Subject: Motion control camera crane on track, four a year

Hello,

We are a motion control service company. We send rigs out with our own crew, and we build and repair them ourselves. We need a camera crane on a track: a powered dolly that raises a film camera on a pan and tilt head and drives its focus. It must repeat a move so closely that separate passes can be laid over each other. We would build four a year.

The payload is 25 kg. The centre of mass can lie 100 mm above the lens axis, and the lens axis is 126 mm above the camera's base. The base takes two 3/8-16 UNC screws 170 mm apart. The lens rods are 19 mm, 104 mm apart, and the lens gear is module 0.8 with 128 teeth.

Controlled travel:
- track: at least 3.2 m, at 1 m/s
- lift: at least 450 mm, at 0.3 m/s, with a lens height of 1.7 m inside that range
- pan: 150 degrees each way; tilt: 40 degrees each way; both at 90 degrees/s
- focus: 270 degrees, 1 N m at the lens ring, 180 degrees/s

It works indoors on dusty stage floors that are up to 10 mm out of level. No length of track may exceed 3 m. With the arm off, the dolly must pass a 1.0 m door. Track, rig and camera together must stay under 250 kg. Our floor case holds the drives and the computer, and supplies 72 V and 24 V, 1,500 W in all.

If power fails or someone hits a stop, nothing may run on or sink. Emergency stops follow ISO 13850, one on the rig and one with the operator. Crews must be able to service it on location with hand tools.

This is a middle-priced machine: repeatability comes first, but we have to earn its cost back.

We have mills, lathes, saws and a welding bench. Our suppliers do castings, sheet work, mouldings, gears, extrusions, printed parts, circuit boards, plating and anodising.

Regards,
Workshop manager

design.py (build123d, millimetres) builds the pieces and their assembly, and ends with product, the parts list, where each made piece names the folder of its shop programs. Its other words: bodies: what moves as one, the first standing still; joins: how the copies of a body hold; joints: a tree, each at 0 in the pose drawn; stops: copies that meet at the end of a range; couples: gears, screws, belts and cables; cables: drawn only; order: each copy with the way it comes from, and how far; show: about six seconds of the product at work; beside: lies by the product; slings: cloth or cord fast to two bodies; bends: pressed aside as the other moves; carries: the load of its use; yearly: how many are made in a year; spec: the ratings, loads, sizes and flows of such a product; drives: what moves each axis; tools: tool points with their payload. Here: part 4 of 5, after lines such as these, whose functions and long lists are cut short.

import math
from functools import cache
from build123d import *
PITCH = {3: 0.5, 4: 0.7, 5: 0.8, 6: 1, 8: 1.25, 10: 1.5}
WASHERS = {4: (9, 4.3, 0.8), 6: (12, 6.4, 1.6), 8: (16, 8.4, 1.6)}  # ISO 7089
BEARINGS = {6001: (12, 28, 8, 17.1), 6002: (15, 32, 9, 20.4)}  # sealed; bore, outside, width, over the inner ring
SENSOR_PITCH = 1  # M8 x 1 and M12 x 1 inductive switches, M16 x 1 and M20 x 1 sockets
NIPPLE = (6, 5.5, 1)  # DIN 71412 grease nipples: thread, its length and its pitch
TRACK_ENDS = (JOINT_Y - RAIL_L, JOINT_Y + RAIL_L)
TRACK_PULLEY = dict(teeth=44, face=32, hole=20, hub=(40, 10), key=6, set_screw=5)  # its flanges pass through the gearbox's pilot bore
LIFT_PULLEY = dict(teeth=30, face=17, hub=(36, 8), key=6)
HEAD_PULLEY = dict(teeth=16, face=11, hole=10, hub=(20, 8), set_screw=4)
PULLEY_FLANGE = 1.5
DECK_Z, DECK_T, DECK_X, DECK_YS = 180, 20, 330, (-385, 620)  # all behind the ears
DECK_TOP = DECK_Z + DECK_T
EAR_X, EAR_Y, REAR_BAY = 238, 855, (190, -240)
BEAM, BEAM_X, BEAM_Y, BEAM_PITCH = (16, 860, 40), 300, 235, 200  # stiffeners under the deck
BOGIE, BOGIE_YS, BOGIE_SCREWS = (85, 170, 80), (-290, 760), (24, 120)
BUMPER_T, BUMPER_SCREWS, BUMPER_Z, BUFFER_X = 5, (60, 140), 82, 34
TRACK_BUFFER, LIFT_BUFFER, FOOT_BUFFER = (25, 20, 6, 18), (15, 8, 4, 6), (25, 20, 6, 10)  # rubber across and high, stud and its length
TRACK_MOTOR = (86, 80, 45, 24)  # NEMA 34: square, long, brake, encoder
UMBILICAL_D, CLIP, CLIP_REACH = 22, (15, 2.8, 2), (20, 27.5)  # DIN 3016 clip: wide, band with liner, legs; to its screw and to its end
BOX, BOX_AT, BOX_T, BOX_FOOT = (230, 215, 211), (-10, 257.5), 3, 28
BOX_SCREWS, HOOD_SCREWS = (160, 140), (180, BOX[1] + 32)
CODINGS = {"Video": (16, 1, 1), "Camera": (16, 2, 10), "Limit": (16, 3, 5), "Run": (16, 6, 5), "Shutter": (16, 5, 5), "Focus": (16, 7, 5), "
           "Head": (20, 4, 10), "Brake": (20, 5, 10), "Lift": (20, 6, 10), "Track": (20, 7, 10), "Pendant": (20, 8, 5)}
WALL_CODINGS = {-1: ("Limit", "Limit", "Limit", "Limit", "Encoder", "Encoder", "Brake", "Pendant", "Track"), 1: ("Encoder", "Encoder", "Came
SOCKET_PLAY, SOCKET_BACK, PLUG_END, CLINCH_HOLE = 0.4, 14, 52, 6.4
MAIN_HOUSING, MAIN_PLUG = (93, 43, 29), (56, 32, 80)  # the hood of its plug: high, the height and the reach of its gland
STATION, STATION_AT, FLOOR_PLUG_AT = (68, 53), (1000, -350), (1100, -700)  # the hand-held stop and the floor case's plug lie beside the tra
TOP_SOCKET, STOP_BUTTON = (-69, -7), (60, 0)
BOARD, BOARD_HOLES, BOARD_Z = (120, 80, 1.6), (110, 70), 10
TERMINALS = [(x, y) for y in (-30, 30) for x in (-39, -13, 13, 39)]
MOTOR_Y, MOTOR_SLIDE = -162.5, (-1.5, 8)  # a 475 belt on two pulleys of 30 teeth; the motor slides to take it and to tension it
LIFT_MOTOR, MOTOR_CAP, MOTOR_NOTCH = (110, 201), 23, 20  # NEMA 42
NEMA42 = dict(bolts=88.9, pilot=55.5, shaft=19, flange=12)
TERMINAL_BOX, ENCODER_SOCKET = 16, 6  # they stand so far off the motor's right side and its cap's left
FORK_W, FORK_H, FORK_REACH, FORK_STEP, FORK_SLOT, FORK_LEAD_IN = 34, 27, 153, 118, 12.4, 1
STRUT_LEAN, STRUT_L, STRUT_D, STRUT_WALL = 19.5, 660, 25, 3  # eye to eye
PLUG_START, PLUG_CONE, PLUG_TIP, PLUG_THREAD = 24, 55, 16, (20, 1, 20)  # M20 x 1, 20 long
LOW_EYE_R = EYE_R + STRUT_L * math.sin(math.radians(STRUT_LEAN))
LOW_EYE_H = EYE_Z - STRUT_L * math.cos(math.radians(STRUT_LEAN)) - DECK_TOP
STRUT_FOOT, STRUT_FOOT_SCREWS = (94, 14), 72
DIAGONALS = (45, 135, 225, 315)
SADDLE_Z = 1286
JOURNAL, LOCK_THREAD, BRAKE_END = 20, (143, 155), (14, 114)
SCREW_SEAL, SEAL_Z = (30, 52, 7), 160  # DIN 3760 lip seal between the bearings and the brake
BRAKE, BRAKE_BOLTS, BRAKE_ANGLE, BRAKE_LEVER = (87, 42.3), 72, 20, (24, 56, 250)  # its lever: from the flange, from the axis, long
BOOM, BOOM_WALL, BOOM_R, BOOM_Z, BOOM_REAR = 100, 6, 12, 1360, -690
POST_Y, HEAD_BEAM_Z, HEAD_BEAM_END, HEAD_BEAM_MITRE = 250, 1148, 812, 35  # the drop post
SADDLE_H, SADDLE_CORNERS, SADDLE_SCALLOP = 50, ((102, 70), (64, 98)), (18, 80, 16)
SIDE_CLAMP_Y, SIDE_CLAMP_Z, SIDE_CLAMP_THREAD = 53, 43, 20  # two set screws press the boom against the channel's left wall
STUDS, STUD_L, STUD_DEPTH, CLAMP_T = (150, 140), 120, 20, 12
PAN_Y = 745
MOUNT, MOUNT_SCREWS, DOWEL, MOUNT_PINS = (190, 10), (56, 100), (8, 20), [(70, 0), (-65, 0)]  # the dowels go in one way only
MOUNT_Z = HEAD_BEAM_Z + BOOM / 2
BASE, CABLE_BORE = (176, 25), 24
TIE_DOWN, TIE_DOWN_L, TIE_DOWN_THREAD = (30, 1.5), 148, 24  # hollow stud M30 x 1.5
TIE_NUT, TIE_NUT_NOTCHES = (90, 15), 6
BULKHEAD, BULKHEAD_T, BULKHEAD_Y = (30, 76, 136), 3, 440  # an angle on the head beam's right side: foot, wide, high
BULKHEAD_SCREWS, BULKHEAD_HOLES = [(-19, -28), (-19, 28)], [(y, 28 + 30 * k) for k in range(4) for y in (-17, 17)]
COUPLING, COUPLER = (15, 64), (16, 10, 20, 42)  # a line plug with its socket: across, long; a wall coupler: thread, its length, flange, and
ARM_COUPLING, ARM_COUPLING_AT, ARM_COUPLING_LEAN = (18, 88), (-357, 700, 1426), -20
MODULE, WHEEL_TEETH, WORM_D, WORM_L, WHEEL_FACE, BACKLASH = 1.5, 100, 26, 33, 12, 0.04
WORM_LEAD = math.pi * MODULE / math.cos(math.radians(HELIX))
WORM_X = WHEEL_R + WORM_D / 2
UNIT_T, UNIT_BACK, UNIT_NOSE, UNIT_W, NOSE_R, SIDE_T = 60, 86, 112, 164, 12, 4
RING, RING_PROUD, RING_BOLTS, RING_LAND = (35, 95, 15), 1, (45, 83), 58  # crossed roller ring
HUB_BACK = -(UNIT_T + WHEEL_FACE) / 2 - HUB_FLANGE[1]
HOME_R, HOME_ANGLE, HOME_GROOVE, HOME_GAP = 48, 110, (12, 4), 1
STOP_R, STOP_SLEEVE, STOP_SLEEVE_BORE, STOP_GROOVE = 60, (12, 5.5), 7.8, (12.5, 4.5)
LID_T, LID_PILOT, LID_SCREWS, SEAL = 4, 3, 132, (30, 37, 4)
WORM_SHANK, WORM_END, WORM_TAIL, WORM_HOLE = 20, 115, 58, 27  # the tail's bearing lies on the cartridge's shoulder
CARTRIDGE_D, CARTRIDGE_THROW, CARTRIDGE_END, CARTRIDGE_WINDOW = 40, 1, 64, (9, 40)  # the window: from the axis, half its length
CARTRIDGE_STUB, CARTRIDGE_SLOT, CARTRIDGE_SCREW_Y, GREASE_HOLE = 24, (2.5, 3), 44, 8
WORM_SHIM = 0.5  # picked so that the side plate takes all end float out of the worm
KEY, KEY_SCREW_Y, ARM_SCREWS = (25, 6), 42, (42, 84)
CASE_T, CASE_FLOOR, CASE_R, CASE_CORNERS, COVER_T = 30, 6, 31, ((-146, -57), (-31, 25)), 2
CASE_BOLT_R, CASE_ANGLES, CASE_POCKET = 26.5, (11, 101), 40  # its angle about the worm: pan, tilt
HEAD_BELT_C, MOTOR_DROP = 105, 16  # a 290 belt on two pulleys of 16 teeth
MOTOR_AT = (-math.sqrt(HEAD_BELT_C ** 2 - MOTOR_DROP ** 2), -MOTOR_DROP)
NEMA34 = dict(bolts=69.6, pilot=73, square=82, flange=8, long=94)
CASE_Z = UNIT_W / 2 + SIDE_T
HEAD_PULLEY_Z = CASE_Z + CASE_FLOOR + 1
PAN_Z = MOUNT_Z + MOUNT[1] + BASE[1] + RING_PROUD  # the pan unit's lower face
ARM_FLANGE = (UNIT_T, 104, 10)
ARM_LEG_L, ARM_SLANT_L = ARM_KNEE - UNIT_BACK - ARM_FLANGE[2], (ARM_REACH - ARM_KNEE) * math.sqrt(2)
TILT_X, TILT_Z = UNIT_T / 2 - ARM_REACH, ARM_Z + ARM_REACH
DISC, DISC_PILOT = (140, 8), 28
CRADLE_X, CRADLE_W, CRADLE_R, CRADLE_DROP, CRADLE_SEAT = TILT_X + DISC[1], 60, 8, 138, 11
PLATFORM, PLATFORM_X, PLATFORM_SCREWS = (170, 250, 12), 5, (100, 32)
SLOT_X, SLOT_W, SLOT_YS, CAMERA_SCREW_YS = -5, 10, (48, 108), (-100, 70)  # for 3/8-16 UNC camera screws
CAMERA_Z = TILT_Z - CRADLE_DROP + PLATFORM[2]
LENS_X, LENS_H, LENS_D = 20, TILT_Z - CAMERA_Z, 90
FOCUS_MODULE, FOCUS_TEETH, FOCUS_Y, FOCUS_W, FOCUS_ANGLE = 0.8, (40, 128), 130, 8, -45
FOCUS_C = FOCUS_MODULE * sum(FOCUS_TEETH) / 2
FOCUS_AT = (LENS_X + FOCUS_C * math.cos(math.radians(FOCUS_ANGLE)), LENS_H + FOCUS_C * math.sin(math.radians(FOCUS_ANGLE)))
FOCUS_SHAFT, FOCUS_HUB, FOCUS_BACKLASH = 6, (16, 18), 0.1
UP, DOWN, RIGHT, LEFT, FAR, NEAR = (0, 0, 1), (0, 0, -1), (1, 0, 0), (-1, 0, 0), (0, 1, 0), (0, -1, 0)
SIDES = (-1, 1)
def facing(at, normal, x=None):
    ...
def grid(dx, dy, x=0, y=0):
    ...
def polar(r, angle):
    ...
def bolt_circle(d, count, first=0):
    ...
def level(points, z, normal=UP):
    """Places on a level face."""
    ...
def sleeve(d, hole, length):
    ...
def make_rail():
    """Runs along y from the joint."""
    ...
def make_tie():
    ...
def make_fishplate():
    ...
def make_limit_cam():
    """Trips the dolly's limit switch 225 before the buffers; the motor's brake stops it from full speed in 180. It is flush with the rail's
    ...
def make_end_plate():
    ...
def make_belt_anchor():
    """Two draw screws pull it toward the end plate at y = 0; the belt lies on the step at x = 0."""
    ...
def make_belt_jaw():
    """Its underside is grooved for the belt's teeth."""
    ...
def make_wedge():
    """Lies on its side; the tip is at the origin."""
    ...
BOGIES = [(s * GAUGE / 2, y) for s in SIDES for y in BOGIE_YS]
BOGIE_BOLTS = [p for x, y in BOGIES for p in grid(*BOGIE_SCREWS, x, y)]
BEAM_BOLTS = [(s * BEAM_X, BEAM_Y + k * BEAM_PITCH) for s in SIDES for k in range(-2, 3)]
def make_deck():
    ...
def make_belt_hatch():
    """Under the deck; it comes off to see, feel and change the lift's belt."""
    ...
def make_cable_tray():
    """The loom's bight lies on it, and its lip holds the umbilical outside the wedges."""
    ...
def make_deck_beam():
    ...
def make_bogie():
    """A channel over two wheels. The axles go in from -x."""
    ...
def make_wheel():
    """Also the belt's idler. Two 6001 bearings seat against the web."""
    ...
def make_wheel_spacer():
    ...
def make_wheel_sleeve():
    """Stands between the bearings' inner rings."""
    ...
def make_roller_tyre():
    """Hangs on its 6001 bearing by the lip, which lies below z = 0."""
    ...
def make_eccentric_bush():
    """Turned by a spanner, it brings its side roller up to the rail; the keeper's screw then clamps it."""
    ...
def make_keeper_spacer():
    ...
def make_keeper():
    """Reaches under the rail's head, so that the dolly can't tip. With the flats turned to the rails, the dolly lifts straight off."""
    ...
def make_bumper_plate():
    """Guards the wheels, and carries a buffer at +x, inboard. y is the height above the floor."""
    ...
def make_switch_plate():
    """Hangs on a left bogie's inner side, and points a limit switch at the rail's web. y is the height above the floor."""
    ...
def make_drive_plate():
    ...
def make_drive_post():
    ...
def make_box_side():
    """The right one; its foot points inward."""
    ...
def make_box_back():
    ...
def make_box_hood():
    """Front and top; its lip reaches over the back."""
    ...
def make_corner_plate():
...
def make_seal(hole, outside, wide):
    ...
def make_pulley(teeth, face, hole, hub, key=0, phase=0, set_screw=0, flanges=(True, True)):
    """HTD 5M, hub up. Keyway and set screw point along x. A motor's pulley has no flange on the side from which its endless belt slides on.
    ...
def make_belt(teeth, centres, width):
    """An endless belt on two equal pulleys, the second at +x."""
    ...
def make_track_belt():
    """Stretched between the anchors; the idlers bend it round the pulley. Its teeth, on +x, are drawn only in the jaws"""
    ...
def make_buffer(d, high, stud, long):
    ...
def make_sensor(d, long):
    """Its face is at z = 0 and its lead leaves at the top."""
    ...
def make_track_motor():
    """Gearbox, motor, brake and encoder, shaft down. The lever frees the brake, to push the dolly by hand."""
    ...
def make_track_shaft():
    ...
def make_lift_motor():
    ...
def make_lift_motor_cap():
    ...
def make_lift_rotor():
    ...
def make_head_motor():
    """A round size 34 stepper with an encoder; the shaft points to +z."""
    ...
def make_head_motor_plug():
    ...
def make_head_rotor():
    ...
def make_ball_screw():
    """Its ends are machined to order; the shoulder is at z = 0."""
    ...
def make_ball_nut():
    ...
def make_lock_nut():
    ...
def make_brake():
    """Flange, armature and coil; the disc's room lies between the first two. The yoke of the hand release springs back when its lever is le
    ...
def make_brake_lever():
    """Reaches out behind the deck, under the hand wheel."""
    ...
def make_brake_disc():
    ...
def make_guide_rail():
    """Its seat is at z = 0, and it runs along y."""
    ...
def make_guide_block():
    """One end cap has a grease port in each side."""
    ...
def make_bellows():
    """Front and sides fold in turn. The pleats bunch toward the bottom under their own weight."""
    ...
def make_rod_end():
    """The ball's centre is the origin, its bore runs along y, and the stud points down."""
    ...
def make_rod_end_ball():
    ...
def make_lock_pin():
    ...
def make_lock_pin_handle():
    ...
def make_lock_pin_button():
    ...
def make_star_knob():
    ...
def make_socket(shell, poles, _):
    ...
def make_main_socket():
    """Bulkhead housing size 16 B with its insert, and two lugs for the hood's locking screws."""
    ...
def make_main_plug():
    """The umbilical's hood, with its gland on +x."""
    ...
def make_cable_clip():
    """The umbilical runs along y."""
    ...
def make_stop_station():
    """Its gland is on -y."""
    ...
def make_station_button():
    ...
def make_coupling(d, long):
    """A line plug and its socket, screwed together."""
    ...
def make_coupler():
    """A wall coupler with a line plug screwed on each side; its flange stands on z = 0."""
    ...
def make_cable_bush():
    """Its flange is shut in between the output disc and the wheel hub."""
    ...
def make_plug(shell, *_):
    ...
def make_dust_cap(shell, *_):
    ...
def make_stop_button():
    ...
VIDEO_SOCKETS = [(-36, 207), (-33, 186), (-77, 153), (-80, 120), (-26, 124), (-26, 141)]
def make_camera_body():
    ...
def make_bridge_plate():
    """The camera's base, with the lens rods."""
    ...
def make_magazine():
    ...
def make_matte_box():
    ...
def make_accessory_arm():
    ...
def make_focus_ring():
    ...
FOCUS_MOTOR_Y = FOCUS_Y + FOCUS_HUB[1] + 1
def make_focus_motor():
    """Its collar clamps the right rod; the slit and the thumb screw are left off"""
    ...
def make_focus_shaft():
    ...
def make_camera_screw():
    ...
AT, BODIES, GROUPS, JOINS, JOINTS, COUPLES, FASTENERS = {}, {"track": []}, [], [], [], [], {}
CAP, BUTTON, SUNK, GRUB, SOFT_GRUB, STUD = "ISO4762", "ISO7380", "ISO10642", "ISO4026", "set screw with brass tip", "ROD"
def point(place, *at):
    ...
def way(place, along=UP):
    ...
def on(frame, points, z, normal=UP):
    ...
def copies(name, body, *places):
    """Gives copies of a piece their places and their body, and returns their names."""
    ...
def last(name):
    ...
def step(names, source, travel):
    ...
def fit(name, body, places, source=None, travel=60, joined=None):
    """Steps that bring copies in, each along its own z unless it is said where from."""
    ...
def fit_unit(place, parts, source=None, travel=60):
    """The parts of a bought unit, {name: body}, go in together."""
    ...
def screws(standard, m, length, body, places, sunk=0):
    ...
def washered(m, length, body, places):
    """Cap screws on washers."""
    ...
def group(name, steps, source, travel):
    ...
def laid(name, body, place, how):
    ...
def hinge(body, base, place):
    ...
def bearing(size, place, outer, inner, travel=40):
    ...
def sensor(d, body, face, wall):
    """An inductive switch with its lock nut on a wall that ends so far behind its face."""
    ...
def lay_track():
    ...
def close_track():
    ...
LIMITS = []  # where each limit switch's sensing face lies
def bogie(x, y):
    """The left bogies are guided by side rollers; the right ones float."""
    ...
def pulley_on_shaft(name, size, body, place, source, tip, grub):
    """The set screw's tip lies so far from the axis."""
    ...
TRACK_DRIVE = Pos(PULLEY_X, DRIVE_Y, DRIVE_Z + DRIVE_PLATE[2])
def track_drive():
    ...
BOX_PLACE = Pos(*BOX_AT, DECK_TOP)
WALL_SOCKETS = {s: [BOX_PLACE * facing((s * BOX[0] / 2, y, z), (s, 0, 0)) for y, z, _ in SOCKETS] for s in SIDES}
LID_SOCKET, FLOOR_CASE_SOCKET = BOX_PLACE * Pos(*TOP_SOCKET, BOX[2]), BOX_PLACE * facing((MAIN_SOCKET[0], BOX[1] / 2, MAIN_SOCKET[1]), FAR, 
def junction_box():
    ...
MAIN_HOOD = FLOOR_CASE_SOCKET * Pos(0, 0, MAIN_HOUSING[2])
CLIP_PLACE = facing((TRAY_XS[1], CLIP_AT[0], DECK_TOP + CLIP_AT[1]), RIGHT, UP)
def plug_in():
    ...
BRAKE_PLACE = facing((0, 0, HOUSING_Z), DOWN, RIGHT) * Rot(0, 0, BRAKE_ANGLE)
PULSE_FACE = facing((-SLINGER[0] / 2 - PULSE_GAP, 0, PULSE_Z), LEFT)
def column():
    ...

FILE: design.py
def strut(angle):
    foot = Rot(0, 0, angle) * Pos(LOW_EYE_R, 0, DECK_TOP)
    axis = foot * Pos(0, 0, LOW_EYE_H) * Rot(0, -STRUT_LEAN, 0)
    eyes = [axis * Rot(0, 180, 0), axis * Pos(0, 0, STRUT_L)]
    steps = fit("Strut foot", "dolly", [foot]) + screws(CAP, 8, 30, "dolly", on(foot, [(s * STRUT_FOOT_SCREWS / 2, 0) for s in SIDES], STRUT_FOOT[1]))
    tube = fit("Strut tube", "dolly", [axis * Pos(0, 0, PLUG_START + PLUG_CONE)])
    for eye, (plug, rod_end, nut) in zip(eyes, (("Left-hand plug", "Left-hand rod end", "Left-hand jam nut"), ("Strut plug", "Rod end", "Jam nut"))):
        tube += fit(plug, "dolly", [eye * Pos(0, 0, -PLUG_START - PLUG_CONE)])
        end = fit_unit(eye, {rod_end: "dolly", f"{rod_end} ball": "dolly"}) + fit(nut, "dolly", [eye * Pos(0, 0, -PLUG_START)], way(eye, DOWN), 30)
        tube += group(last(rod_end), end, way(eye), 30)
    steps += group(last("Strut tube"), tube, way(axis, RIGHT), 70)
    low, high = [eye * facing((0, FORK_W / 2, 0), FAR) for eye in eyes]
    steps += screws(CAP, 8, 45, "dolly", [low]) + fit("Eye nut", "dolly", on(low, [(0, 0)], -FORK_W, DOWN), travel=20)
    steps += fit_unit(high, dict.fromkeys(("Lock pin", "Lock pin handle", "Lock pin button"), "dolly"), travel=45)
    JOINS.append([last("Lock pin"), "Collar-1", "snap"])  # its balls lock behind the fork, and sink when the button is pressed
    return steps


def dolly():
    steps = fit("Deck", "dolly", [Pos(0, 0, DECK_Z)]) + fit("Deck beam", "dolly", level([(s * BEAM_X, BEAM_Y) for s in SIDES], DECK_Z), DOWN)
    steps += [s for at in BOGIES for s in bogie(*at)] + screws(CAP, 8, 25, "dolly", level(BEAM_BOLTS + BOGIE_BOLTS, DECK_TOP - 9), 9)
    steps += track_drive() + column() + junction_box() + [s for angle in DIAGONALS for s in strut(angle)] + plug_in()
    return group("dolly", steps, NEAR, EAR_Y - TRACK_ENDS[0] + 30)


# Boom and head

PAN_UNIT, TILT_UNIT = facing((0, PAN_Y, PAN_Z), DOWN, RIGHT), facing((TILT_X, PAN_Y, TILT_Z), RIGHT, UP)
CAMERA, HEAD_MOUNT = Pos(0, PAN_Y, CAMERA_Z), Pos(0, PAN_Y, MOUNT_Z)
HEAD_BELT_ANGLE = math.degrees(math.atan2(*MOTOR_AT[::-1]))
HOME_FACE = facing((*polar(HOME_R, HOME_ANGLE), HUB_BACK - HOME_GAP), DOWN)


def boom():
    steps = fit("Boom", "lift", [facing((0, BOOM_REAR, BOOM_Z), FAR, UP)])
    steps += fit("Drop post", "lift", [facing((0, POST_Y, BOOM_Z), DOWN, FAR)], joined=("Boom-1", "weld"))
    steps += fit("Head beam", "lift", [facing((0, POST_Y, HEAD_BEAM_Z), FAR, UP)], joined=("Drop post-1", "weld"))
    steps += fit("Mount plate", "lift", [HEAD_MOUNT]) + screws(SUNK, 6, 16, "lift", on(HEAD_MOUNT, grid(*MOUNT_SCREWS), MOUNT[1]))
    top = BOOM_Z + BOOM / 2
    steps = group("boom", steps, UP, 150) + screws(SOFT_GRUB, 8, 16, "lift", [facing((BOOM / 2 + 16, s * SIDE_CLAMP_Y, SADDLE_Z + SIDE_CLAMP_Z), RIGHT) for s in SIDES], 36)
    return steps + fit("Clamp plate", "lift", [Pos(0, 0, top)]) + fit("Clamp knob", "lift", level(grid(*STUDS), top + CLAMP_T))


def arm_key(flange):
    seat = flange * Pos(0, 0, -KEY[1] / 2)
    return fit("Arm key", "outer arm", [seat]) + screws(SUNK, 4, 12, "outer arm", on(seat, [(0, s * KEY_SCREW_Y) for s in SIDES], KEY[1] - 0.2))


def gear_unit(axis, unit, output, angle):
    """Both housings are on the outer arm. The pan unit's wheel stands still; the tilt unit's turns the camera."""
    worm, rotor, shaft, out = f"{axis} worm", f"{axis} rotor", unit * WORM, way(unit, DOWN)
    case, ring = shaft * Pos(0, 0, CASE_Z) * Rot(0, 0, angle), unit * Pos(0, 0, RING_PROUD - RING[2])
    motor, lid = case * Pos(*MOTOR_AT), unit * Pos(0, 0, -UNIT_T - LID_T)
    spindle = motor * Rot(0, 0, -angle)
    steps = fit("Gear housing", "outer arm", [unit]) + fit("Worm cartridge", "outer arm", [unit * CARTRIDGE], travel=UNIT_W + 10)
    steps += screws(SOFT_GRUB, 6, 8, "outer arm", on(unit, [(WORM_X, s * CARTRIDGE_SCREW_Y) for s in SIDES], -UNIT_T / 2 - CARTRIDGE_THROW - CARTRIDGE_D / 2 + 0.015 - 8, DOWN), 2)
    steps += fit("Angled nipple", "outer arm", [unit * facing((WORM_X, 0, -UNIT_T), DOWN, LEFT)], travel=15)
    steps += fit("Stop dowel", "outer arm", on(unit, [(-STOP_R, 0)], STOP_SLEEVE[1] - DOWEL[1]), joined=(last("Gear housing"), "press"))
    steps += fit("Stop sleeve", "outer arm", on(unit, [(-STOP_R, 0)], 0), joined=(last("Stop dowel"), "press"))
    steps += bearing(6002, shaft * Pos(0, 0, -WORM_TAIL), "outer arm", worm, UNIT_W)
    steps += fit_unit(ring, {"Outer ring": "outer arm", "Inner ring": output}) + screws(CAP, 4, 20, "outer arm", on(ring, OUTER_BOLTS, RING[2] - 4.4), 5)
    hub = fit("Wheel hub", output, [unit]) + fit("Worm wheel", output, [unit * Pos(0, 0, -UNIT_T / 2)]) + screws(CAP, 5, 16, output, on(unit, RIM_HOLES, HUB_BACK, DOWN))
    steps += group(f"{axis} wheel", hub, out, 70) + screws(CAP, 4, 35, output, on(unit, INNER_BOLTS, HUB_BACK, DOWN))
    steps += [{**fit("Worm", worm, [shaft], travel=UNIT_W + 5)[0], "lead": WORM_LEAD, "at": point(shaft, 0, 0, 0)}]
    steps += bearing(6002, shaft * Pos(0, 0, UNIT_W / 2 - WORM_SHIM - BEARINGS[6002][2]), "outer arm", worm) + fit("Worm shim", "outer arm", [shaft * Pos(0, 0, UNIT_W / 2 - WORM_SHIM)])
    JOINS.append([last("Bearing 6002 inner"), last("Worm"), "press"])
    for end in (shaft, unit * FLIP * WORM):
        steps += fit("Side plate", "outer arm", [end * Pos(0, 0, UNIT_W / 2)]) + screws(SUNK, 4, 12, "outer arm", on(end, SIDE_HOLES, CASE_Z))
    steps += screws(BUTTON, 4, 12, "outer arm", on(unit * FLIP * WORM, CASE_HOLES[0], CASE_Z))
    cover = fit("Gear lid", "outer arm", [lid]) + fit("Shaft seal", "outer arm", on(lid, [(0, 0)], LID_T, DOWN), joined=(last("Gear lid"), "press"))
    cover += sensor(8, "outer arm", unit * HOME_FACE, HOME_FACE.position.Z + UNIT_T + LID_T)
    steps += group(f"{axis} lid", cover, out, 40) + screws(BUTTON, 4, 12, "outer arm", on(lid, grid(LID_SCREWS, LID_SCREWS), 0, DOWN))
    flat = HEAD_PULLEY["hole"] / 2 - PULLEY_FLAT[0]
    steps += pulley_on_shaft("Head pulley", HEAD_PULLEY, worm, shaft * Pos(0, 0, HEAD_PULLEY_Z), None, flat, (4, 5))
    drive = step(copies("Head motor", "outer arm", motor) + copies("Head motor plug", "outer arm", motor) + copies("Head rotor", rotor, spindle), way(motor), 60)
    drive += pulley_on_shaft("Head motor pulley", HEAD_PULLEY, rotor, spindle * Pos(0, 0, HEAD_PULLEY_Z - CASE_Z), None, flat, (4, 5))
    drive += fit("Belt case", "outer arm", [case]) + washered(4, 16, "outer arm", on(case, CASE_MOTOR_HOLES, -NEMA34["flange"], DOWN))  # 0.75 each way, for the belt's tension
    steps += group(f"{axis} motor", drive, way(case), 160)
    steps += laid("Head belt", "outer arm", case * Pos(0, 0, HEAD_PULLEY_Z - CASE_Z + PULLEY_FLANGE + HEAD_PULLEY["face"] / 2) * Rot(0, 0, HEAD_BELT_ANGLE), "threaded")
    steps += fit("Pulley cover", "outer arm", [case * Pos(0, 0, CASE_T)]) + screws(BUTTON, 4, 45, "outer arm", on(case, bolt_circle(2 * CASE_BOLT_R, 3), CASE_T + COVER_T))
    steps += fit("Motor cover", "outer arm", [case * Pos(0, 0, CASE_T)]) + screws(BUTTON, 5, 10, "outer arm", on(case, COVER_HOLES, CASE_T + COVER_T))
    hinge(worm, "outer arm", shaft)
    hinge(rotor, "outer arm", spindle)
    COUPLES.append({"follows": worm, "drive": axis, "ratio": -WHEEL_TEETH, "between": [last("Worm"), last("Worm wheel")]})
    COUPLES.append({"follows": rotor, "drive": worm, "between": [last("Head motor pulley"), last("Head pulley")], "belt": last("Head belt")})
    return steps


def head():
    base = HEAD_MOUNT * Pos(0, 0, MOUNT[1])
    flanges = [unit * facing((-UNIT_BACK, 0, -UNIT_T / 2), LEFT, x) for unit, x in ((PAN_UNIT, DOWN), (TILT_UNIT, UP))]
    legs = [flange * Pos(0, 0, ARM_FLANGE[2]) for flange in flanges]
    steps = gear_unit("pan", PAN_UNIT, "lift", CASE_ANGLES[0])
    steps += fit("Head base", "lift", [base], DOWN) + screws(CAP, 4, 20, "lift", on(base, INNER_BOLTS, BASE[1] - 13, DOWN), 12)
    steps += fit("Base dowel", "lift", on(base, MOUNT_PINS, 12, DOWN), joined=("Head base-1", "press"))
    steps += fit("Tie-down stud", "lift", [base * Pos(0, 0, 20 - TIE_DOWN_L / 2)], DOWN)
    arm = fit("Arm flange", "outer arm", flanges[:1]) + fit("Arm leg", "outer arm", legs[:1], joined=("Arm flange-1", "weld"))
    arm += fit("Arm slant", "outer arm", [legs[0] * Pos(0, 0, ARM_LEG_L) * Rot(0, 45, 0)], joined=("Arm leg-1", "weld"))
    arm += fit("Arm leg", "outer arm", legs[1:], UP, joined=("Arm slant-1", "weld")) + fit("Arm flange", "outer arm", flanges[1:], UP, joined=("Arm leg-2", "weld"))
    steps += arm_key(flanges[0]) + group("outer arm", arm, LEFT, 30)
    tilt = gear_unit("tilt", TILT_UNIT, "cradle", CASE_ANGLES[1]) + arm_key(flanges[1])
    disc = fit("Output disc", "cradle", [TILT_UNIT]) + fit("Cable bush", "cradle", [TILT_UNIT * Pos(0, 0, RING_PROUD - 5)], LEFT, joined=("Output disc-1", "press"))
    tilt += group("output disc", disc, RIGHT, 30)
    tilt += fit("Inner arm", "cradle", [Pos(CRADLE_X, PAN_Y, TILT_Z)], RIGHT, 30) + screws(CAP, 4, 25, "cradle", on(TILT_UNIT, INNER_BOLTS, DISC[1] + CRADLE_SEAT), 20)
    tilt += fit("Platform", "cradle", [CAMERA * Pos(0, 0, -PLATFORM[2])]) + screws(CAP, 6, 16, "cradle", on(CAMERA, PLATFORM_HOLES, -6.5), 7)
    steps += group("tilt unit", tilt, UP, 60) + screws(CAP, 6, 20, "outer arm", [p for flange in flanges for p in on(flange, grid(*ARM_SCREWS), ARM_FLANGE[2])])
    return group("head", steps, UP, TIE_DOWN_L) + fit("Tie-down nut", "lift", [HEAD_MOUNT * Pos(0, 0, -BOOM - TIE_NUT[1])], DOWN)


FOCUS_WAY = (math.cos(math.radians(FOCUS_ANGLE)), 0, math.sin(math.radians(FOCUS_ANGLE)))
FOCUS_RING = CAMERA * facing((LENS_X, FOCUS_Y, LENS_H), FAR, FOCUS_WAY)
FOCUS_PINION = FOCUS_RING * Pos(FOCUS_C, 0) * Rot(0, 0, 180 / FOCUS_TEETH[0])


def camera():
    steps = step([copies(name, "cradle", CAMERA)[0] for name in ("Bridge plate", "Camera body", "Magazine", "Accessory arm")] + copies("Focus ring", "focus ring", FOCUS_RING), UP, 60)
    motor = step(copies("Focus motor", "cradle", CAMERA) + copies("Focus shaft", "focus pinion", FOCUS_PINION), UP, 60)
    motor += fit("Focus pinion", "focus pinion", [FOCUS_PINION], NEAR)
    motor += screws(GRUB, 4, 5, "focus pinion", [FOCUS_PINION * facing((FOCUS_SHAFT / 2 - 0.5 + 5, 0, (FOCUS_W + FOCUS_HUB[1]) / 2), RIGHT)])
    steps += group("focus motor", motor, FAR, 140) + fit("Matte box", "cradle", [CAMERA], FAR)
    JOINS.append(["Focus motor-1", "Bridge plate-1", "clamp"])
    hinge("focus pinion", "cradle", FOCUS_PINION)
    COUPLES.append({"follows": "focus pinion", "drive": "focus", "ratio": -FOCUS_TEETH[1] / FOCUS_TEETH[0], "between": ["Focus pinion-1", "Focus ring-1"]})
    return group("camera", steps, UP, 60) + fit("Camera screw", "cradle", on(CAMERA, [(SLOT_X, y) for y in CAMERA_SCREW_YS], -PLATFORM[2], DOWN), travel=25)


# Eight of the head's leads: kind, colour, and socket on the box's right wall; the ninth comes from its lid. Each has a plug under the head, slim enough to follow the stud out of the beam.
HEAD_LEADS = [("Head", "#d2283c", 6), ("Encoder", "#d2283c", 0), ("Head", "#d2283c", 7), ("Encoder", "#d2283c", 1), ("Camera", "#d2283c", 2), ("Focus", "#d2283c", 3), ("Run", "black", 4), ("Video", "#f0c828", 5)]
BULKHEAD_PLACE = facing((BOOM / 2, BULKHEAD_Y, HEAD_BEAM_Z), RIGHT, FAR)
COUPLERS, SHUTTER_COUPLING = [BULKHEAD_PLACE * facing((0, y, z), RIGHT) for y, z in BULKHEAD_HOLES], facing((85, 600, 805), (-1, 0, 1))
TILT_COUPLING = Pos(ARM_COUPLING_AT) * Rot(0, ARM_COUPLING_LEAN, 0)
FLOOR_PLUG, STATION_PLACE = facing((*FLOOR_PLUG_AT, 0), UP, FAR), Pos(*STATION_AT)


def connect():
    steps = fit("Bulkhead", "lift", [BULKHEAD_PLACE]) + screws(BUTTON, 5, 10, "lift", on(BULKHEAD_PLACE, BULKHEAD_SCREWS, BULKHEAD_T))
    for (kind, *_), place in zip(HEAD_LEADS, COUPLERS):
        steps += fit(f"{kind} coupling", "lift", [place], travel=50) + fit(f"Socket nut M{COUPLER[0]}", "lift", on(place, [(0, 0)], -BULKHEAD_T, DOWN), travel=45)
    steps += fit("Shutter coupling", "lift", [SHUTTER_COUPLING], travel=20) + fit("Arm coupling", "outer arm", [TILT_COUPLING], NEAR, 20)
    steps += fit("Floor case plug", "track", [FLOOR_PLUG], UP)
    return steps + step(copies("Stop station", "track", STATION_PLACE) + copies("Station button", "track", STATION_PLACE * Pos(0, 0, STATION[1])), UP, 60)


STEPS = lay_track() + dolly() + close_track() + boom() + head() + camera() + connect()


# ---------------------------------------------------------------- Cables

def lead(d, colour, *stops):
    """A cable through (body, point) or (body, point, direction) stops."""
    through = []
    for k, (body, at, *heading) in enumerate(stops):
        before, here, after = Vector(stops[max(k - 1, 0)][1]), Vector(at), Vector(stops[min(k + 1, len(stops) - 1)][1])
        along = Vector(heading[0]) if heading else sum((v.normalized() for v in (here - before, after - here) if v.length), Vector())
        through.append([body, [round(v, 1) for v in at], [round(v, 3) for v in along.normalized()]])
    return {"d": d, "finish": f"{colour} plastic", "through": through}


def via(body, *points, shift=(0, 0, 0)):
    return [(body, tuple(Vector(p) + Vector(shift))) for p in points]


def leaves(body, place, z):
    return [(body, point(place, 0, 0, z), way(place))]


def enters(body, place, z):
    return [(body, point(place, 0, 0, z), way(place, DOWN))]


def tie(body, place, colour, *corners):
    """A cable tie through corners in the plane of a place."""
    return lead(2, colour, *via(body, *[point(place, x, y, 0) for x, y in (*corners, corners[0])]))


SLACK = [(262, 20, 222), (275, -95, 216), (335, -160, 216), (400, -100, 230)]  # a bight on the tray, which the lift takes up
LOOM = [(400, 40, 300), (339, 0, 465), (283, 0, 605), (220, 0, 793), (194, 0, 931)]  # hangs free on the right, tied at intervals and to a clamp stud
LOOM_TOP = [(168, 10, 1082), (147, 30, 1248), (137, 60, 1350)]
ALONG_BOOM, UNDER_HEAD = [(115, 125, 1380), (85, 210, 1345), (100, 300, 1225)], [(62, 655, 1080), (15, 690, 1040), (-35, 725, 1005)]
ARM_TIE = (-288, 700, 1300)


def from_box(k, shift, onward=SLACK):
    socket = WALL_SOCKETS[1][k]
    _, y, z = point(socket, 0, 0, 0)
    return leaves("dolly", socket, PLUG_END) + [("dolly", (182 + 7 * (k % 3), y - 30, z), NEAR)] + via("dolly", (235, 120, 265), *onward, shift=shift)


def to_box(k):
    socket = WALL_SOCKETS[-1][k]
    return enters("dolly", socket, PLUG_END)


def in_bundle(k):
    """A lead's place in the pan axis: eight round one."""
    return polar(8.6, 45 * k) if k < 8 else (0, 0)


def pan_bore(k):
    x, y = in_bundle(k)
    return [("lift", (x, PAN_Y + y, MOUNT_Z - BOOM - 35), UP), ("lift", (x, PAN_Y + y, PAN_Z + UNIT_T + 10), UP)]


def tilt_bore(k):
    y, z = polar(5.6, 72 * k)
    return [("outer arm", (TILT_X - UNIT_T - 12, PAN_Y + y, TILT_Z + z), RIGHT), ("cradle", (CRADLE_X + 30, PAN_Y + y, TILT_Z + z), RIGHT)]


def loom_lead(k, *route):
    """From the box up the loom, or by a route of its own, and along the boom to the bulkhead."""
    (x, y), (_, colour, socket) = in_bundle(k), HEAD_LEADS[k]
    shift = (x, y, 0.6 * x)
    route = route or [*from_box(socket, shift), *via("dolly", *LOOM, shift=shift), *via("lift", *LOOM_TOP, *ALONG_BOOM, shift=shift)]
    return lead(5, colour, *route, *leaves("lift", COUPLERS[k], -COUPLER[3] - 15), *leaves("lift", COUPLERS[k], -COUPLER[3]))


def head_lead(k, *end):
    """From the bulkhead through the pan axis. The bight under the head takes the twist."""
    x, y = in_bundle(k)
    return lead(5, HEAD_LEADS[k][1], *leaves("lift", COUPLERS[k], COUPLER[3]), *leaves("lift", COUPLERS[k], COUPLER[3] + 25), *via("lift", *UNDER_HEAD, shift=(x, y, 0.6 * x)), *pan_bore(k), *end)


def arm_loop(k, low):
    """Over the pan housing, clear of the lens rods, and in a hanging loop to the tie on the arm."""
    return via("outer arm", (-22, 764, 1328), (-72, 800, 1320), (-106, 822, 1280), (-135, 795, 1222), (-200, 715, low), (-255, 700, (low + 1270) / 2), ARM_TIE, shift=(-2 * k, -4 * k, 0))


def over_arm(shift):
    return via("outer arm", (-26, 745, 1330), (-90, 770, 1312), (-210, 790, 1324), (-300, 785, 1335), (-362, 750, 1410), (-378, 745, 1530), shift=shift)


def camera_socket(k):
    x, z = VIDEO_SOCKETS[k]
    return enters("cradle", CAMERA * facing((x, -137, z), NEAR), 0)


def motor_socket(k, x):
    return enters("outer arm", AT["Head motor"][k] * facing((x, -NEMA34["square"] / 2 - 23, -30), NEAR), 0)


def inside_box(d, socket, end):
    start = socket * Rot(180, 0, 0)
    return lead(d, "grey", *leaves("dolly", start, SOCKET_BACK), *end)


def terminal(k):
    """Into a screw terminal's mouth, which faces the board's edge."""
    x, y = TERMINALS[k]
    return enters("dolly", BOX_PLACE * facing((x, y, BOARD_Z + BOARD[2] + 1.6), FAR if y > 0 else NEAR), 4.5)


MAIN_POLES = [FLOOR_CASE_SOCKET * Pos(8 * x, 10 * y) for y in (1, 0, -1) for x in range(-4, 5)]
THROUGH_BOX = [*[(WALL_CODINGS[s][k], WALL_SOCKETS[s][k]) for s, ks in ((-1, range(4, 9)), (1, range(9))) for k in ks], ("Shutter", LID_SOCKET)]
GAUGES = {"Lift": 7, "Track": 7, "Brake": 4}  # as outside the box, with 1.5 mm2 cores; the others are 5 across
UP_THE_ARM = [(-335, 700, 1365), (-362, 712, 1420)]
FOCUS_SOCKET = CAMERA * facing((FOCUS_AT[0], FOCUS_MOTOR_Y + 42, FOCUS_AT[1]), (-1, 0, -1))  # in the motor's side, behind the matte box
UMBILICAL = CLIP_PLACE * facing((0, 0, UMBILICAL_D / 2 + CLIP[1]), FAR)
FLAKED = [(x, y, UMBILICAL_D / 2) for k in range(2) for x, y in ((560 + 240 * k, -420), (620 + 240 * k, -700), (680 + 240 * k, -420), (680 + 240 * k, 400), (740 + 240 * k, 650), (800 + 240 * k, 400))]
CABLES = [
    *[loom_lead(k) for k in range(7)],
    loom_lead(7, *from_box(5, (20, 10, 0), [(340, 80, 250)]), *via("dolly", (440, -30, 290), (520, -190, 470), (446, -200, 652), (332, -120, 892)),
              *via("lift", (225, -60, 1136), (140, 0, 1358), (100, 10, 1440), (20, 30, 1456), (-38, 60, 1448), (-25, 135, 1428), (35, 205, 1420), (85, 265, 1370), (135, 315, 1230))),

    lead(5, "black", *leaves("dolly", LID_SOCKET, PLUG_END), *via("dolly", (-72, 250, 558), (-115, 280, 635), (-103, 330, 691), (-35, 400, 767), (50, 425, 730), (105, 450, 580), (135, 510, 480), (150, 580, 570)),
         *leaves("lift", SHUTTER_COUPLING, 0)),
    head_lead(0, *via("outer arm", (45, 742, 1326), (115, 715, 1342), (152, 692, 1392)), *motor_socket(0, 0)),
    head_lead(1, *via("outer arm", (45, 752, 1328), (115, 725, 1346), (160, 698, 1402)), *motor_socket(0, -12)),
    head_lead(2, *arm_loop(0, 1218), *via("outer arm", UP_THE_ARM[0]), *leaves("outer arm", TILT_COUPLING, 0)),
    lead(6, "black", *leaves("outer arm", TILT_COUPLING, ARM_COUPLING[1]), *motor_socket(1, -8)),
    head_lead(3, *arm_loop(1, 1158), *via("outer arm", *UP_THE_ARM, (-380, 716, 1490), shift=(-5, 4, 0)), *motor_socket(1, -20)),
    head_lead(4, *arm_loop(2, 1116), *via("outer arm", *UP_THE_ARM, (-368, 725, 1520), shift=(3, 8, 0)), *tilt_bore(3),
              *via("cradle", (-205, 725, 1505), (-164, 680, 1455), (-128, 615, 1452), (-103, 580, 1530)), *camera_socket(2)),
    head_lead(5, *arm_loop(3, 1158), *via("outer arm", *UP_THE_ARM, (-368, 725, 1520), shift=(3, 16, 0)), *tilt_bore(4),
              *via("cradle", (-205, 755, 1510), (-150, 830, 1470), (-40, 905, 1480), (20, 930, 1484)), *enters("cradle", FOCUS_SOCKET, 16)),
    head_lead(6, *over_arm((0, -6, -3)), *tilt_bore(2), *via("cradle", (-200, 718, 1510), (-160, 665, 1460), (-120, 590, 1456), (-95, 566, 1460)), *enters("cradle", CAMERA * facing((-80, -150, 18), NEAR), 0)),
    head_lead(7, *via("outer arm", (-22, 772, 1330), (-72, 808, 1322), (-112, 812, 1282), (-150, 782, 1264), (-185, 776, 1268), (-245, 776, 1327), (-300, 778, 1385), (-338, 790, 1440), (-366, 770, 1520)), *tilt_bore(0),
              *via("cradle", (-215, 775, 1530), (-205, 785, 1445), (-160, 780, 1408), (0, 780, 1414), (80, 782, 1418), (106, 735, 1418), (106, 640, 1420), (100, 586, 1440), (82, 574, 1485), (55, 580, 1525), (10, 580, 1545), (-30, 572, 1550), (-68, 580, 1559)), *camera_socket(3)),
    lead(5, "black", *leaves("lift", SHUTTER_COUPLING, COUPLING[1]), *via("lift", (-14, 610, 903), (-44, 700, 990)), *pan_bore(8), *over_arm((0, 0, 0)), *tilt_bore(1),
         *via("cradle", (-212, 705, 1505), (-207, 680, 1409), (-187, 640, 1331), (-136, 610, 1373), (-63, 585, 1464), (-30, 575, 1535)), *camera_socket(4)),
    tie("outer arm", facing((-255, PAN_Y, 1337), (-1, 0, 1), FAR), "#d2283c", (-17, 27), (17, 27), (27, 17), (35, 0), (27, -17), (17, -27), (-30, -55), (-52, -62), (-56, -45), (-27, 17)),
    tie("cradle", facing((-230, PAN_Y, 1460), (-1, 0, 1), FAR), "#50b070", (-22, 27), (22, 27), (32, 17), (32, -17), (22, -27), (-22, -27), (-32, -17), (-32, 17)),
    *[tie(body, facing(at, along), "black", *bolt_circle(27, 8)) for body, at, along in (("dolly", LOOM[2], (-1, 0, 3)), ("lift", (140, 49, 1314), (-1, 3, 10)))],
    lead(7, "#d2283c", *from_box(8, (0, -20, 0), [(340, 80, 250)]), *via("dolly", (380, 10, 290), (352, -15, 375), (296, -45, 462), (202, -90, 506), (118, -130, 473), (100, -150, 390)), ("dolly", (LIFT_MOTOR[0] / 2 + TERMINAL_BOX, MOTOR_Y, 340), LEFT)),
    lead(5, "black", ("dolly", (BOX_AT[0] + HOOD_SCREWS[0] / 2, BOX_AT[1] - HOOD_SCREWS[1] / 2, DECK_TOP + 6), UP), *via("dolly", (110, 105, 262), (200, 60, 290), (285, -135, 262), (370, -145, 265), (350, 70, 310), (256, 130, 482), (217, 130, 627), (150, 135, 772)),
         *via("lift", (165, 120, 981), (180, 100, 1164), (165, 70, 1290), (130, 70, 1342)), ("lift", (STUDS[0] / 2 + 8, STUDS[1] / 2, SADDLE_Z + SADDLE_H + 4), LEFT)),
    *[lead(3, "black", *leaves("outer arm", unit * HOME_FACE, 34), *via("outer arm", *route), *motor_socket(k, -32))
      for k, (unit, route) in enumerate(((PAN_UNIT, [(15, 695, 1335), (110, 682, 1345), (165, 680, 1400), (195, 686, 1402)]), (TILT_UNIT, [(-385, 695, 1535), (-410, 690, 1525)])))],
    lead(4, "black", *leaves("dolly", LIMITS[0], 54), *via("dolly", (-205, -320, 90), (-205, -250, 135), (-205, -100, 190), (-200, 100, 232)), ("dolly", (-200, 175, 235), FAR), *to_box(0)),
    lead(4, "black", *leaves("dolly", LIMITS[1], 54), *via("dolly", (-205, 790, 90), (-205, 700, 135), (-200, 480, 190)), ("dolly", (-200, 340, 235), NEAR), *to_box(2)),
    lead(4, "black", *leaves("dolly", LIMITS[2], 54), *via("dolly", (-15, 122, 310), (-160, 130, 270)), ("dolly", (-198, 175, 270), FAR), *to_box(3)),
    lead(4, "black", *leaves("dolly", LIMITS[3], 54), *via("dolly", (-24, 122, 830), (-30, 110, 400), (-70, 112, 270), (-160, 125, 250)), ("dolly", (-206, 230, 235), FAR), *to_box(1)),
    lead(3, "black", *leaves("dolly", PULSE_FACE, 34), *via("dolly", (-78, 4, 145), (-72, 16, 118)), ("dolly", point(BRAKE_PLACE, -BRAKE[0] / 2, 0, 36), way(BRAKE_PLACE, RIGHT))),
    lead(5, "black", ("dolly", point(BRAKE_PLACE, -BRAKE[0] / 2, 0, 36), way(BRAKE_PLACE, LEFT)), *via("dolly", (-160, 10, 150), (-195, 80, 215)), ("dolly", (-200, 170, 305), FAR), *to_box(6)),
    lead(5, "black", ("dolly", (-LIFT_MOTOR[0] / 2 - ENCODER_SOCKET, MOTOR_Y, 467), LEFT), *via("dolly", (-78, -195, 462), (-52, -235, 447), (-25, -250, 410), (-70, -235, 300), (-130, -60, 260), (-190, 120, 285)), ("dolly", (-206, 290, 278), FAR), *to_box(5)),
    lead(7, "#d2283c", ("dolly", point(TRACK_DRIVE, -TRACK_MOTOR[0] / 2, 0, 150), LEFT), *via("dolly", (-160, 470, 285)), ("dolly", (-202, 345, 305), NEAR), *to_box(8)),
    lead(5, "black", ("dolly", point(TRACK_DRIVE, -30, 0, 232), LEFT), *via("dolly", (-165, 490, 300), (-214, 370, 262)), ("dolly", (-214, 285, 262), NEAR), *to_box(4)),
    *[inside_box(4, WALL_SOCKETS[-1][k], terminal(t)) for k, t in ((0, 0), (2, 1), (3, 2), (1, 3), (6, 4), (8, 4))],
    *[inside_box(GAUGES.get(kind, 5), socket, enters("dolly", pole * Rot(180, 0, 0), SOCKET_BACK)) for (kind, socket), pole in zip(THROUGH_BOX, MAIN_POLES)],
    lead(4, "grey", ("dolly", point(BOX_PLACE, *STOP_BUTTON, BOX[2] - 40), DOWN), *terminal(5)),
    *[inside_box(5, pole, terminal(t)) for t, pole in zip((6, 7), MAIN_POLES[-4:])],
    inside_box(4, MAIN_POLES[-1], enters("dolly", BOX_PLACE * Pos(*grid(*BOX_SCREWS)[1]), BOX_T + 3)),
    # The umbilical trails on the floor outside the wedges, with slack for the whole track
    lead(UMBILICAL_D, "black", ("dolly", point(MAIN_HOOD, MAIN_PLUG[2], 0, MAIN_PLUG[1]), RIGHT), *via("dolly", (130, 426, 315), (230, 425, 230), (350, 400, 214), (470, 270, 214)),
         ("dolly", point(UMBILICAL, 0, 0, 0), NEAR), *via("dolly", (500, -60, 190), (530, -220, 60)), *via("track", *FLAKED, (1100, -150, UMBILICAL_D / 2)), ("track", point(FLOOR_PLUG, MAIN_PLUG[2], 0, MAIN_PLUG[1]), NEAR)),
    lead(7, "#f0c828", ("track", point(STATION_PLACE, 0, -STATION[0] / 2 - 20, 14), NEAR), *via("track", (1000, -600, 4), (1040, -800, 4), (1130, -830, 4)), ("track", point(FLOOR_PLUG, -MAIN_HOUSING[0] / 2, 0, MAIN_PLUG[1]), FAR)),
]


def thread(male, d, start, end, pitch=None, **more):
    return {"male": male, "d": d, "pitch": pitch or PITCH[d], "from": list(start), "to": list(end), **more}


def nipple_port(place):
    return thread(False, NIPPLE[0], point(place, 0, 0, 0), point(place, 0, 0, -NIPPLE[1] - 2), NIPPLE[2])


def coupling_ring(shell):
    return [thread(False, shell, (0, 0, 4), (0, 0, 12), SENSOR_PITCH)]


def holes(d, points, z0, z1):
    return [thread(False, d, (*p, z0), (*p, z1)) for p in points]


def grub_hole(size, m):
    z = size["face"] + 2 * PULLEY_FLANGE + size["hub"][1] / 2
    return [thread(False, m, (size["hub"][0] / 2, 0, z), (size["hub"][0] / 2 - 5, 0, z))]


def made(material, finish, *names, **more):
    return {name: {"folder": name.lower().replace(" ", "_").replace("-", "_"), "material": material, "finish": finish, **more} for name in names}


def bought(what, finish, grams, material="steel", **more):
    """grams: {piece: its mass}"""
    return {name: {"bought": what, "finish": finish, "material": material, "grams": g, **more} for name, g in grams.items()}


def standard(**names):
    return {name.replace("_", " "): {"bought": what} for name, what in names.items()}


def placed(name, piece):
    return [place * piece for place in AT[name]]


def placed_screws(name):
    return placed(name, make_screw(*FASTENERS[name]))


ALU, EXTRUDED, SHEET, STEEL, SHAFT_STEEL = "aluminium 6061-T6", "aluminium 6063-T6", "aluminium 5052-H32", "mild steel S235", "alloy steel 42CrMo4"
BLACK, RED, BRIGHT = "#26262a anodised aluminium", "#b01830 anodised aluminium", "aluminium"
LIFT_MOTOR_NAME, HEAD_MOTOR_NAME = "brushless servo motor NEMA 42 x 201 with encoder, 72 V 12 A, 4 N m at 1800 rpm", "stepper motor size 34 round with encoder, 72 V 4 A, 2.2 N m"
TRACK_MOTOR_NAME, FOCUS_MOTOR_NAME = "stepper motor NEMA 34 with encoder and 5:1 planetary gearbox, 72 V 6 A, 4.5 N m, and spring-applied brake 24 V 20 W with hand release", "lens gear motor with encoder and rod clamp, 24 V 1 A, 0.5 N m"
CAMERA_NAME, BRAKE_NAME, RING_NAME = "35 mm film camera with magazine, lens and matte box, 24 V 5 A", "spring-applied brake 24 V 20 W, 4 N m, with hand release", "crossed roller ring 35 x 95 x 15, sealed"
BALL_SCREW_NAME, GUIDE_NAME, PIN_NAME = "ball screw 25 x 10 with flanged nut", "profile rail guide size 20", "ball lock pin 8 x 35"
TRACK_RANGE = (TRACK_ENDS[0] - BOGIE_YS[0] + BOGIE[1] / 2 + BUMPER_T + TRACK_BUFFER[1], TRACK_ENDS[1] - BOGIE_YS[1] - BOGIE[1] / 2 - BUMPER_T - TRACK_BUFFER[1])
STOP_NAME, STATION_NAME = "emergency stop button 22 mm, twist release, 2 NC, 24 V 3 A", "hand-held emergency stop station, twist release, 2 NC, 24 V 3 A"
MAIN_NAME = "rectangular connector size 16 B, 107 poles and earth, 10 A: panel housing and hood, with screw locking"
HEAD_PULLEY_PHASE = CASE_ANGLES[0] + HEAD_BELT_ANGLE + 180 / HEAD_PULLEY["teeth"]
PAYLOAD = 25

if __name__ == "__main__":
    assembly = Compound(children=[
        *placed("Wedge", make_wedge()),  # Wedge
        *placed("Tie", make_tie()),  # Tie
        *placed("Rail", make_rail()),  # Rail
        *placed("Rail dowel", make_dowel(6, 24)),  # Rail dowel
        *placed("Fishplate", make_fishplate()),  # Fishplate
        *placed("Limit cam", make_limit_cam()),  # Limit cam
        *placed("Deck", make_deck()),  # Deck
        *placed("Deck beam", make_deck_beam()),  # Deck beam
        *placed("Belt hatch", make_belt_hatch()),  # Belt hatch
        *placed("Cable tray", make_cable_tray()),  # Cable tray
        *placed("Cable clip", make_cable_clip()),  # Cable clip
        *placed("Clip nut", make_locking_nut(6, 10, 5.2, 7)),  # Clip nut
        *placed("Bogie", make_bogie()),  # Bogie
        *placed("Wheel", make_wheel()),  # Wheel
        *placed("Bearing 6001 outer", make_bearing(6001, "outer")),  # Bearing 6001 outer
        *placed("Bearing 6001 inner", make_bearing(6001, "inner")),  # Bearing 6001 inner
        *placed("Wheel spacer", make_wheel_spacer()),  # Wheel spacer
        *placed("Wheel sleeve", make_wheel_sleeve()),  # Wheel sleeve
        *placed("Wheel axle", make_shoulder_screw(60)),  # Wheel axle
        *placed("Roller tyre", make_roller_tyre()),  # Roller tyre
        *placed("Eccentric bush", make_eccentric_bush()),  # Eccentric bush
        *placed("Keeper", make_keeper()),  # Keeper
        *placed("Bumper plate", make_bumper_plate()),  # Bumper plate
        *placed("Track buffer", make_buffer(*TRACK_BUFFER)),  # Track buffer
        *placed("Buffer nut", make_locking_nut(6, 10, 5.2, 7)),  # Buffer nut
        *placed("Switch plate", make_switch_plate()),  # Switch plate
        *placed("Switch M12", make_sensor(12, 50)),  # Switch M12
        *placed("Switch nut M12", make_nut(12, 18, 6)),  # Switch nut M12
        *placed("Keeper spacer", make_keeper_spacer()),  # Keeper spacer
        *placed("Drive post", make_drive_post()),  # Drive post
        *placed("Drive plate", make_drive_plate()),  # Drive plate
        *placed("Track motor", make_track_motor()),  # Track motor
        *placed("Track motor shaft", make_track_shaft()),  # Track motor shaft
        *placed("Key 6x36", make_key(6, 36)),  # Key 6x36
        *placed("Track pulley", make_pulley(**TRACK_PULLEY)),  # Track pulley
        *placed("Idler axle", make_shoulder_screw(35)),  # Idler axle
        *placed("Ball screw", make_ball_screw()),  # Ball screw
        *placed("Ball nut", make_ball_nut()),  # Ball nut
        *placed("Nut bracket", make_nut_bracket()),  # Nut bracket
        *placed("Limit flag", make_limit_flag()),  # Limit flag
        *placed("Grease nipple", make_grease_nipple()),  # Grease nipple
        *placed("Steady", make_steady()),  # Steady
        *placed("Bearing 6002 outer", make_bearing(6002, "outer")),  # Bearing 6002 outer
        *placed("Bearing 6002 inner", make_bearing(6002, "inner")),  # Bearing 6002 inner
        *placed("Washer M8", sleeve(*WASHERS[8])),  # Washer M8
        *placed("Stage tube", make_stage_tube()),  # Stage tube
        *placed("Stage flange", make_stage_flange()),  # Stage flange
        *placed("Guide rail", make_guide_rail()),  # Guide rail
        *placed("Guide block", make_guide_block()),  # Guide block
        *placed("Guide plate", make_guide_plate()),  # Guide plate
        *placed("Lift buffer", make_buffer(*LIFT_BUFFER)),  # Lift buffer
        *placed("Foot buffer", make_buffer(*FOOT_BUFFER)),  # Foot buffer
        *placed("Column foot", make_column_foot()),  # Column foot
        *placed("Lift motor", make_lift_motor()),  # Lift motor
        *placed("Lift motor cap", make_lift_motor_cap()),  # Lift motor cap
        *placed("Lift rotor", make_lift_rotor()),  # Lift rotor
        *placed("Key 6x25", make_key(6, 25)),  # Key 6x25
        *placed("Motor pulley", make_pulley(**LIFT_PULLEY, hole=NEMA42["shaft"], set_screw=5, flanges=(False, True))),  # Motor pulley
        *placed("Hand wheel", make_hand_wheel()),  # Hand wheel
        *placed("Washer M6", sleeve(*WASHERS[6])),  # Washer M6
        *placed("Screw pulley", make_pulley(**LIFT_PULLEY, hole=JOURNAL, phase=180 / LIFT_PULLEY["teeth"])),  # Screw pulley
        *placed("Screw spacer", make_screw_spacer()),  # Screw spacer
        *placed("Lift belt", make_belt(LIFT_PULLEY["teeth"], -MOTOR_Y, 15)),  # Lift belt
        *placed("Bearing housing", make_bearing_housing()),  # Bearing housing
        *placed("Taper cup", make_taper_cup()),  # Taper cup
        *placed("Taper cone", make_taper_cone()),  # Taper cone
        *placed("Screw seal", make_seal(*SCREW_SEAL)),  # Screw seal
        *placed("Seal sleeve", make_seal_sleeve()),  # Seal sleeve
        *placed("Lock nut", make_lock_nut()),  # Lock nut
        *placed("Key 5x16", make_key(5, 16)),  # Key 5x16
        *placed("Brake", make_brake()),  # Brake
        *placed("Brake disc", make_brake_disc()),  # Brake disc
        *placed("Brake lever", make_brake_lever()),  # Brake lever
        *placed("Column", make_column()),  # Column
        *placed("Port plug", make_port_plug()),  # Port plug
        *placed("Guide shim", make_guide_shim()),  # Guide shim
        *placed("Collar", make_collar()),  # Collar
        *placed("Bellows seat", make_bellows_seat()),  # Bellows seat
        *placed("Bellows frame", make_bellows_frame()),  # Bellows frame
        *placed("Bellows", make_bellows()),  # Bellows
        *placed("Saddle", make_saddle()),  # Saddle
        *placed("Stud nut", make_nut(10, 16, 8.4)),  # Stud nut
        *placed("Board spacer", sleeve(7, 3.2, BOARD_Z)),  # Board spacer
        *placed("Junction board", make_junction_board()),  # Junction board
        *placed("Box side", make_box_side()),  # Box side
        *placed("Box back", make_box_back()),  # Box back
        *placed("Clinch nut", make_clinch_nut()),  # Clinch nut
        *placed("Main socket", make_main_socket()),  # Main socket
        *placed("Main plug", make_main_plug()),  # Main plug
        *placed("Floor case plug", make_main_plug()),  # Floor case plug
        *placed("Stop station", make_stop_station()),  # Stop station
        *placed("Station button", make_station_button()),  # Station button
        *placed("Nut M4", make_nut(4, 7, 3.2)),  # Nut M4
        *placed("Video socket", make_socket(*CODINGS["Video"])),  # Video socket
        *placed("Camera socket", make_socket(*CODINGS["Camera"])),  # Camera socket
        *placed("Limit socket", make_socket(*CODINGS["Limit"])),  # Limit socket
        *placed("Run socket", make_socket(*CODINGS["Run"])),  # Run socket
        *placed("Shutter socket", make_socket(*CODINGS["Shutter"])),  # Shutter socket
        *placed("Focus socket", make_socket(*CODINGS["Focus"])),  # Focus socket
        *placed("Encoder socket", make_socket(*CODINGS["Encoder"])),  # Encoder socket
        *placed("Head socket", make_socket(*CODINGS["Head"])),  # Head socket
        *placed("Brake socket", make_socket(*CODINGS["Brake"])),  # Brake socket
        *placed("Lift socket", make_socket(*CODINGS["Lift"])),  # Lift socket
        *placed("Track socket", make_socket(*CODINGS["Track"])),  # Track socket
        *placed("Pendant socket", make_socket(*CODINGS["Pendant"])),  # Pendant socket
        *placed("Socket nut M16", make_nut(16, 19, 3)),  # Socket nut M16
        *placed("Socket nut M20", make_nut(20, 24, 3)),  # Socket nut M20
        *placed("Box hood", make_box_hood()),  # Box hood
        *placed("Stop button", make_stop_button()),  # Stop button
        *placed("Stop button nut", sleeve(29, 22, 6)),  # Stop button nut
        *placed("Corner plate", make_corner_plate()),  # Corner plate
        *placed("Nut M5", make_nut(5, 8, 4.7)),  # Nut M5
        *placed("Strut foot", make_strut_foot()),  # Strut foot
        *placed("Strut tube", make_strut_tube()),  # Strut tube
        *placed("Strut plug", make_strut_plug()),  # Strut plug
        *placed("Left-hand plug", make_left_hand_plug()),  # Left-hand plug
        *placed("Left-hand rod end", make_rod_end()),  # Left-hand rod end
        *placed("Left-hand rod end ball", make_rod_end_ball()),  # Left-hand rod end ball
        *placed("Left-hand jam nut", make_nut(8, 13, 4)),  # Left-hand jam nut
        *placed("Rod end", make_rod_end()),  # Rod end
        *placed("Rod end ball", make_rod_end_ball()),  # Rod end ball
        *placed("Jam nut", make_nut(8, 13, 4)),  # Jam nut
        *placed("Eye nut", make_locking_nut(8, 13, 6.8, 9.2)),  # Eye nut
        *placed("Lock pin", make_lock_pin()),  # Lock pin
        *placed("Lock pin handle", make_lock_pin_handle()),  # Lock pin handle
        *placed("Lock pin button", make_lock_pin_button()),  # Lock pin button
        *placed("Video plug", make_plug(*CODINGS["Video"])),  # Video plug
        *placed("Camera plug", make_plug(*CODINGS["Camera"])),  # Camera plug
        *placed("Limit plug", make_plug(*CODINGS["Limit"])),  # Limit plug
        *placed("Run plug", make_plug(*CODINGS["Run"])),  # Run plug
        *placed("Focus plug", make_plug(*CODINGS["Focus"])),  # Focus plug
        *placed("Encoder plug", make_plug(*CODINGS["Encoder"])),  # Encoder plug
        *placed("Head plug", make_plug(*CODINGS["Head"])),  # Head plug
        *placed("Brake plug", make_plug(*CODINGS["Brake"])),  # Brake plug
        *placed("Lift plug", make_plug(*CODINGS["Lift"])),  # Lift plug
        *placed("Track plug", make_plug(*CODINGS["Track"])),  # Track plug
        *placed("Dust cap", make_dust_cap(*CODINGS["Pendant"])),  # Dust cap
        *placed("Orange plug", make_plug(*CODINGS["Shutter"])),  # Orange plug
        *placed("Bulkhead", make_bulkhead()),  # Bulkhead
        *placed("Head coupling", make_coupler()),  # Head coupling
        *placed("Encoder coupling", make_coupler()),  # Encoder coupling
        *placed("Camera coupling", make_coupler()),  # Camera coupling
        *placed("Focus coupling", make_coupler()),  # Focus coupling
        *placed("Run coupling", make_coupler()),  # Run coupling
        *placed("Video coupling", make_coupler()),  # Video coupling
        *placed("Shutter coupling", make_coupling(*COUPLING)),  # Shutter coupling
        *placed("Arm coupling", make_coupling(*ARM_COUPLING)),  # Arm coupling
        *placed("Track belt", make_track_belt()),  # Track belt
        *placed("End plate", make_end_plate()),  # End plate
        *placed("Belt anchor", make_belt_anchor()),  # Belt anchor
        *placed("Belt jaw", make_belt_jaw()),  # Belt jaw
        *placed("Boom", make_boom()),  # Boom
        *placed("Drop post", make_drop_post()),  # Drop post
        *placed("Head beam", make_head_beam()),  # Head beam
        *placed("Mount plate", make_mount_plate()),  # Mount plate
        *placed("Clamp plate", make_clamp_plate()),  # Clamp plate
        *placed("Clamp knob", make_star_knob()),  # Clamp knob
        *placed("Gear housing", make_gear_housing()),  # Gear housing
        *placed("Worm cartridge", make_worm_cartridge()),  # Worm cartridge
        *placed("Angled nipple", make_grease_nipple(angled=True)),  # Angled nipple
        *placed("Stop dowel", make_dowel(*DOWEL)),  # Stop dowel
        *placed("Stop sleeve", sleeve(STOP_SLEEVE[0], STOP_SLEEVE_BORE, STOP_SLEEVE[1])),  # Stop sleeve
        *placed("Outer ring", make_outer_ring()),  # Outer ring
        *placed("Inner ring", make_inner_ring()),  # Inner ring
        *placed("Wheel hub", make_wheel_hub()),  # Wheel hub
        *placed("Worm wheel", make_worm_wheel()),  # Worm wheel
        *placed("Worm", make_worm()),  # Worm
        *placed("Worm shim", sleeve(32, 22, WORM_SHIM)),  # Worm shim
        *placed("Side plate", make_side_plate()),  # Side plate
        *placed("Gear lid", make_gear_lid()),  # Gear lid
        *placed("Shaft seal", make_seal(*SEAL)),  # Shaft seal
        *placed("Switch M8", make_sensor(8, 30)),  # Switch M8
        *placed("Switch nut M8", make_nut(8, 13, 4)),  # Switch nut M8
        *placed("Head pulley", make_pulley(**HEAD_PULLEY, phase=HEAD_PULLEY_PHASE)),  # Head pulley
        *placed("Head motor pulley", make_pulley(**HEAD_PULLEY, phase=HEAD_PULLEY_PHASE, flanges=(True, False))),  # Head motor pulley
        *placed("Head motor", make_head_motor()),  # Head motor
        *placed("Head motor plug", make_head_motor_plug()),  # Head motor plug
        *placed("Head rotor", make_head_rotor()),  # Head rotor
        *placed("Belt case", make_belt_case()),  # Belt case
        *placed("Washer M4", sleeve(*WASHERS[4])),  # Washer M4
        *placed("Head belt", make_belt(HEAD_PULLEY["teeth"], HEAD_BELT_C, 9)),  # Head belt
        *placed("Pulley cover", make_pulley_cover()),  # Pulley cover
        *placed("Motor cover", make_motor_cover()),  # Motor cover
        *placed("Head base", make_head_base()),  # Head base
        *placed("Base dowel", make_dowel(*DOWEL)),  # Base dowel
        *placed("Tie-down stud", make_tie_down_stud()),  # Tie-down stud
        *placed("Arm flange", make_arm_flange()),  # Arm flange
        *placed("Arm leg", make_arm_leg()),  # Arm leg
        *placed("Arm slant", make_arm_slant()),  # Arm slant
        *placed("Arm key", make_arm_key()),  # Arm key
        *placed("Output disc", make_output_disc()),  # Output disc
        *placed("Cable bush", make_cable_bush()),  # Cable bush
        *placed("Inner arm", make_inner_arm()),  # Inner arm
        *placed("Platform", make_platform()),  # Platform
        *placed("Tie-down nut", make_tie_down_nut()),  # Tie-down nut
        *placed("Bridge plate", make_bridge_plate()),  # Bridge plate
        *placed("Camera body", make_camera_body()),  # Camera body
        *placed("Magazine", make_magazine()),  # Magazine
        *placed("Accessory arm", make_accessory_arm()),  # Accessory arm
        *placed("Focus ring", make_focus_ring()),  # Focus ring
        *placed("Focus motor", make_focus_motor()),  # Focus motor
        *placed("Focus shaft", make_focus_shaft()),  # Focus shaft
        *placed("Focus pinion", make_focus_pinion()),  # Focus pinion
        *placed("Matte box", make_matte_box()),  # Matte box
        *placed("Camera screw", make_camera_screw()),  # Camera screw
        *placed_screws("Countersunk screw M4x12"),  # Countersunk screw M4x12
        *placed_screws("Countersunk screw M5x12"),  # Countersunk screw M5x12
        *placed_screws("Countersunk screw M5x20"),  # Countersunk screw M5x20
        *placed_screws("Countersunk screw M6x16"),  # Countersunk screw M6x16
        *placed_screws("Set screw M4x5"),  # Set screw M4x5
        *placed_screws("Set screw M5x6"),  # Set screw M5x6
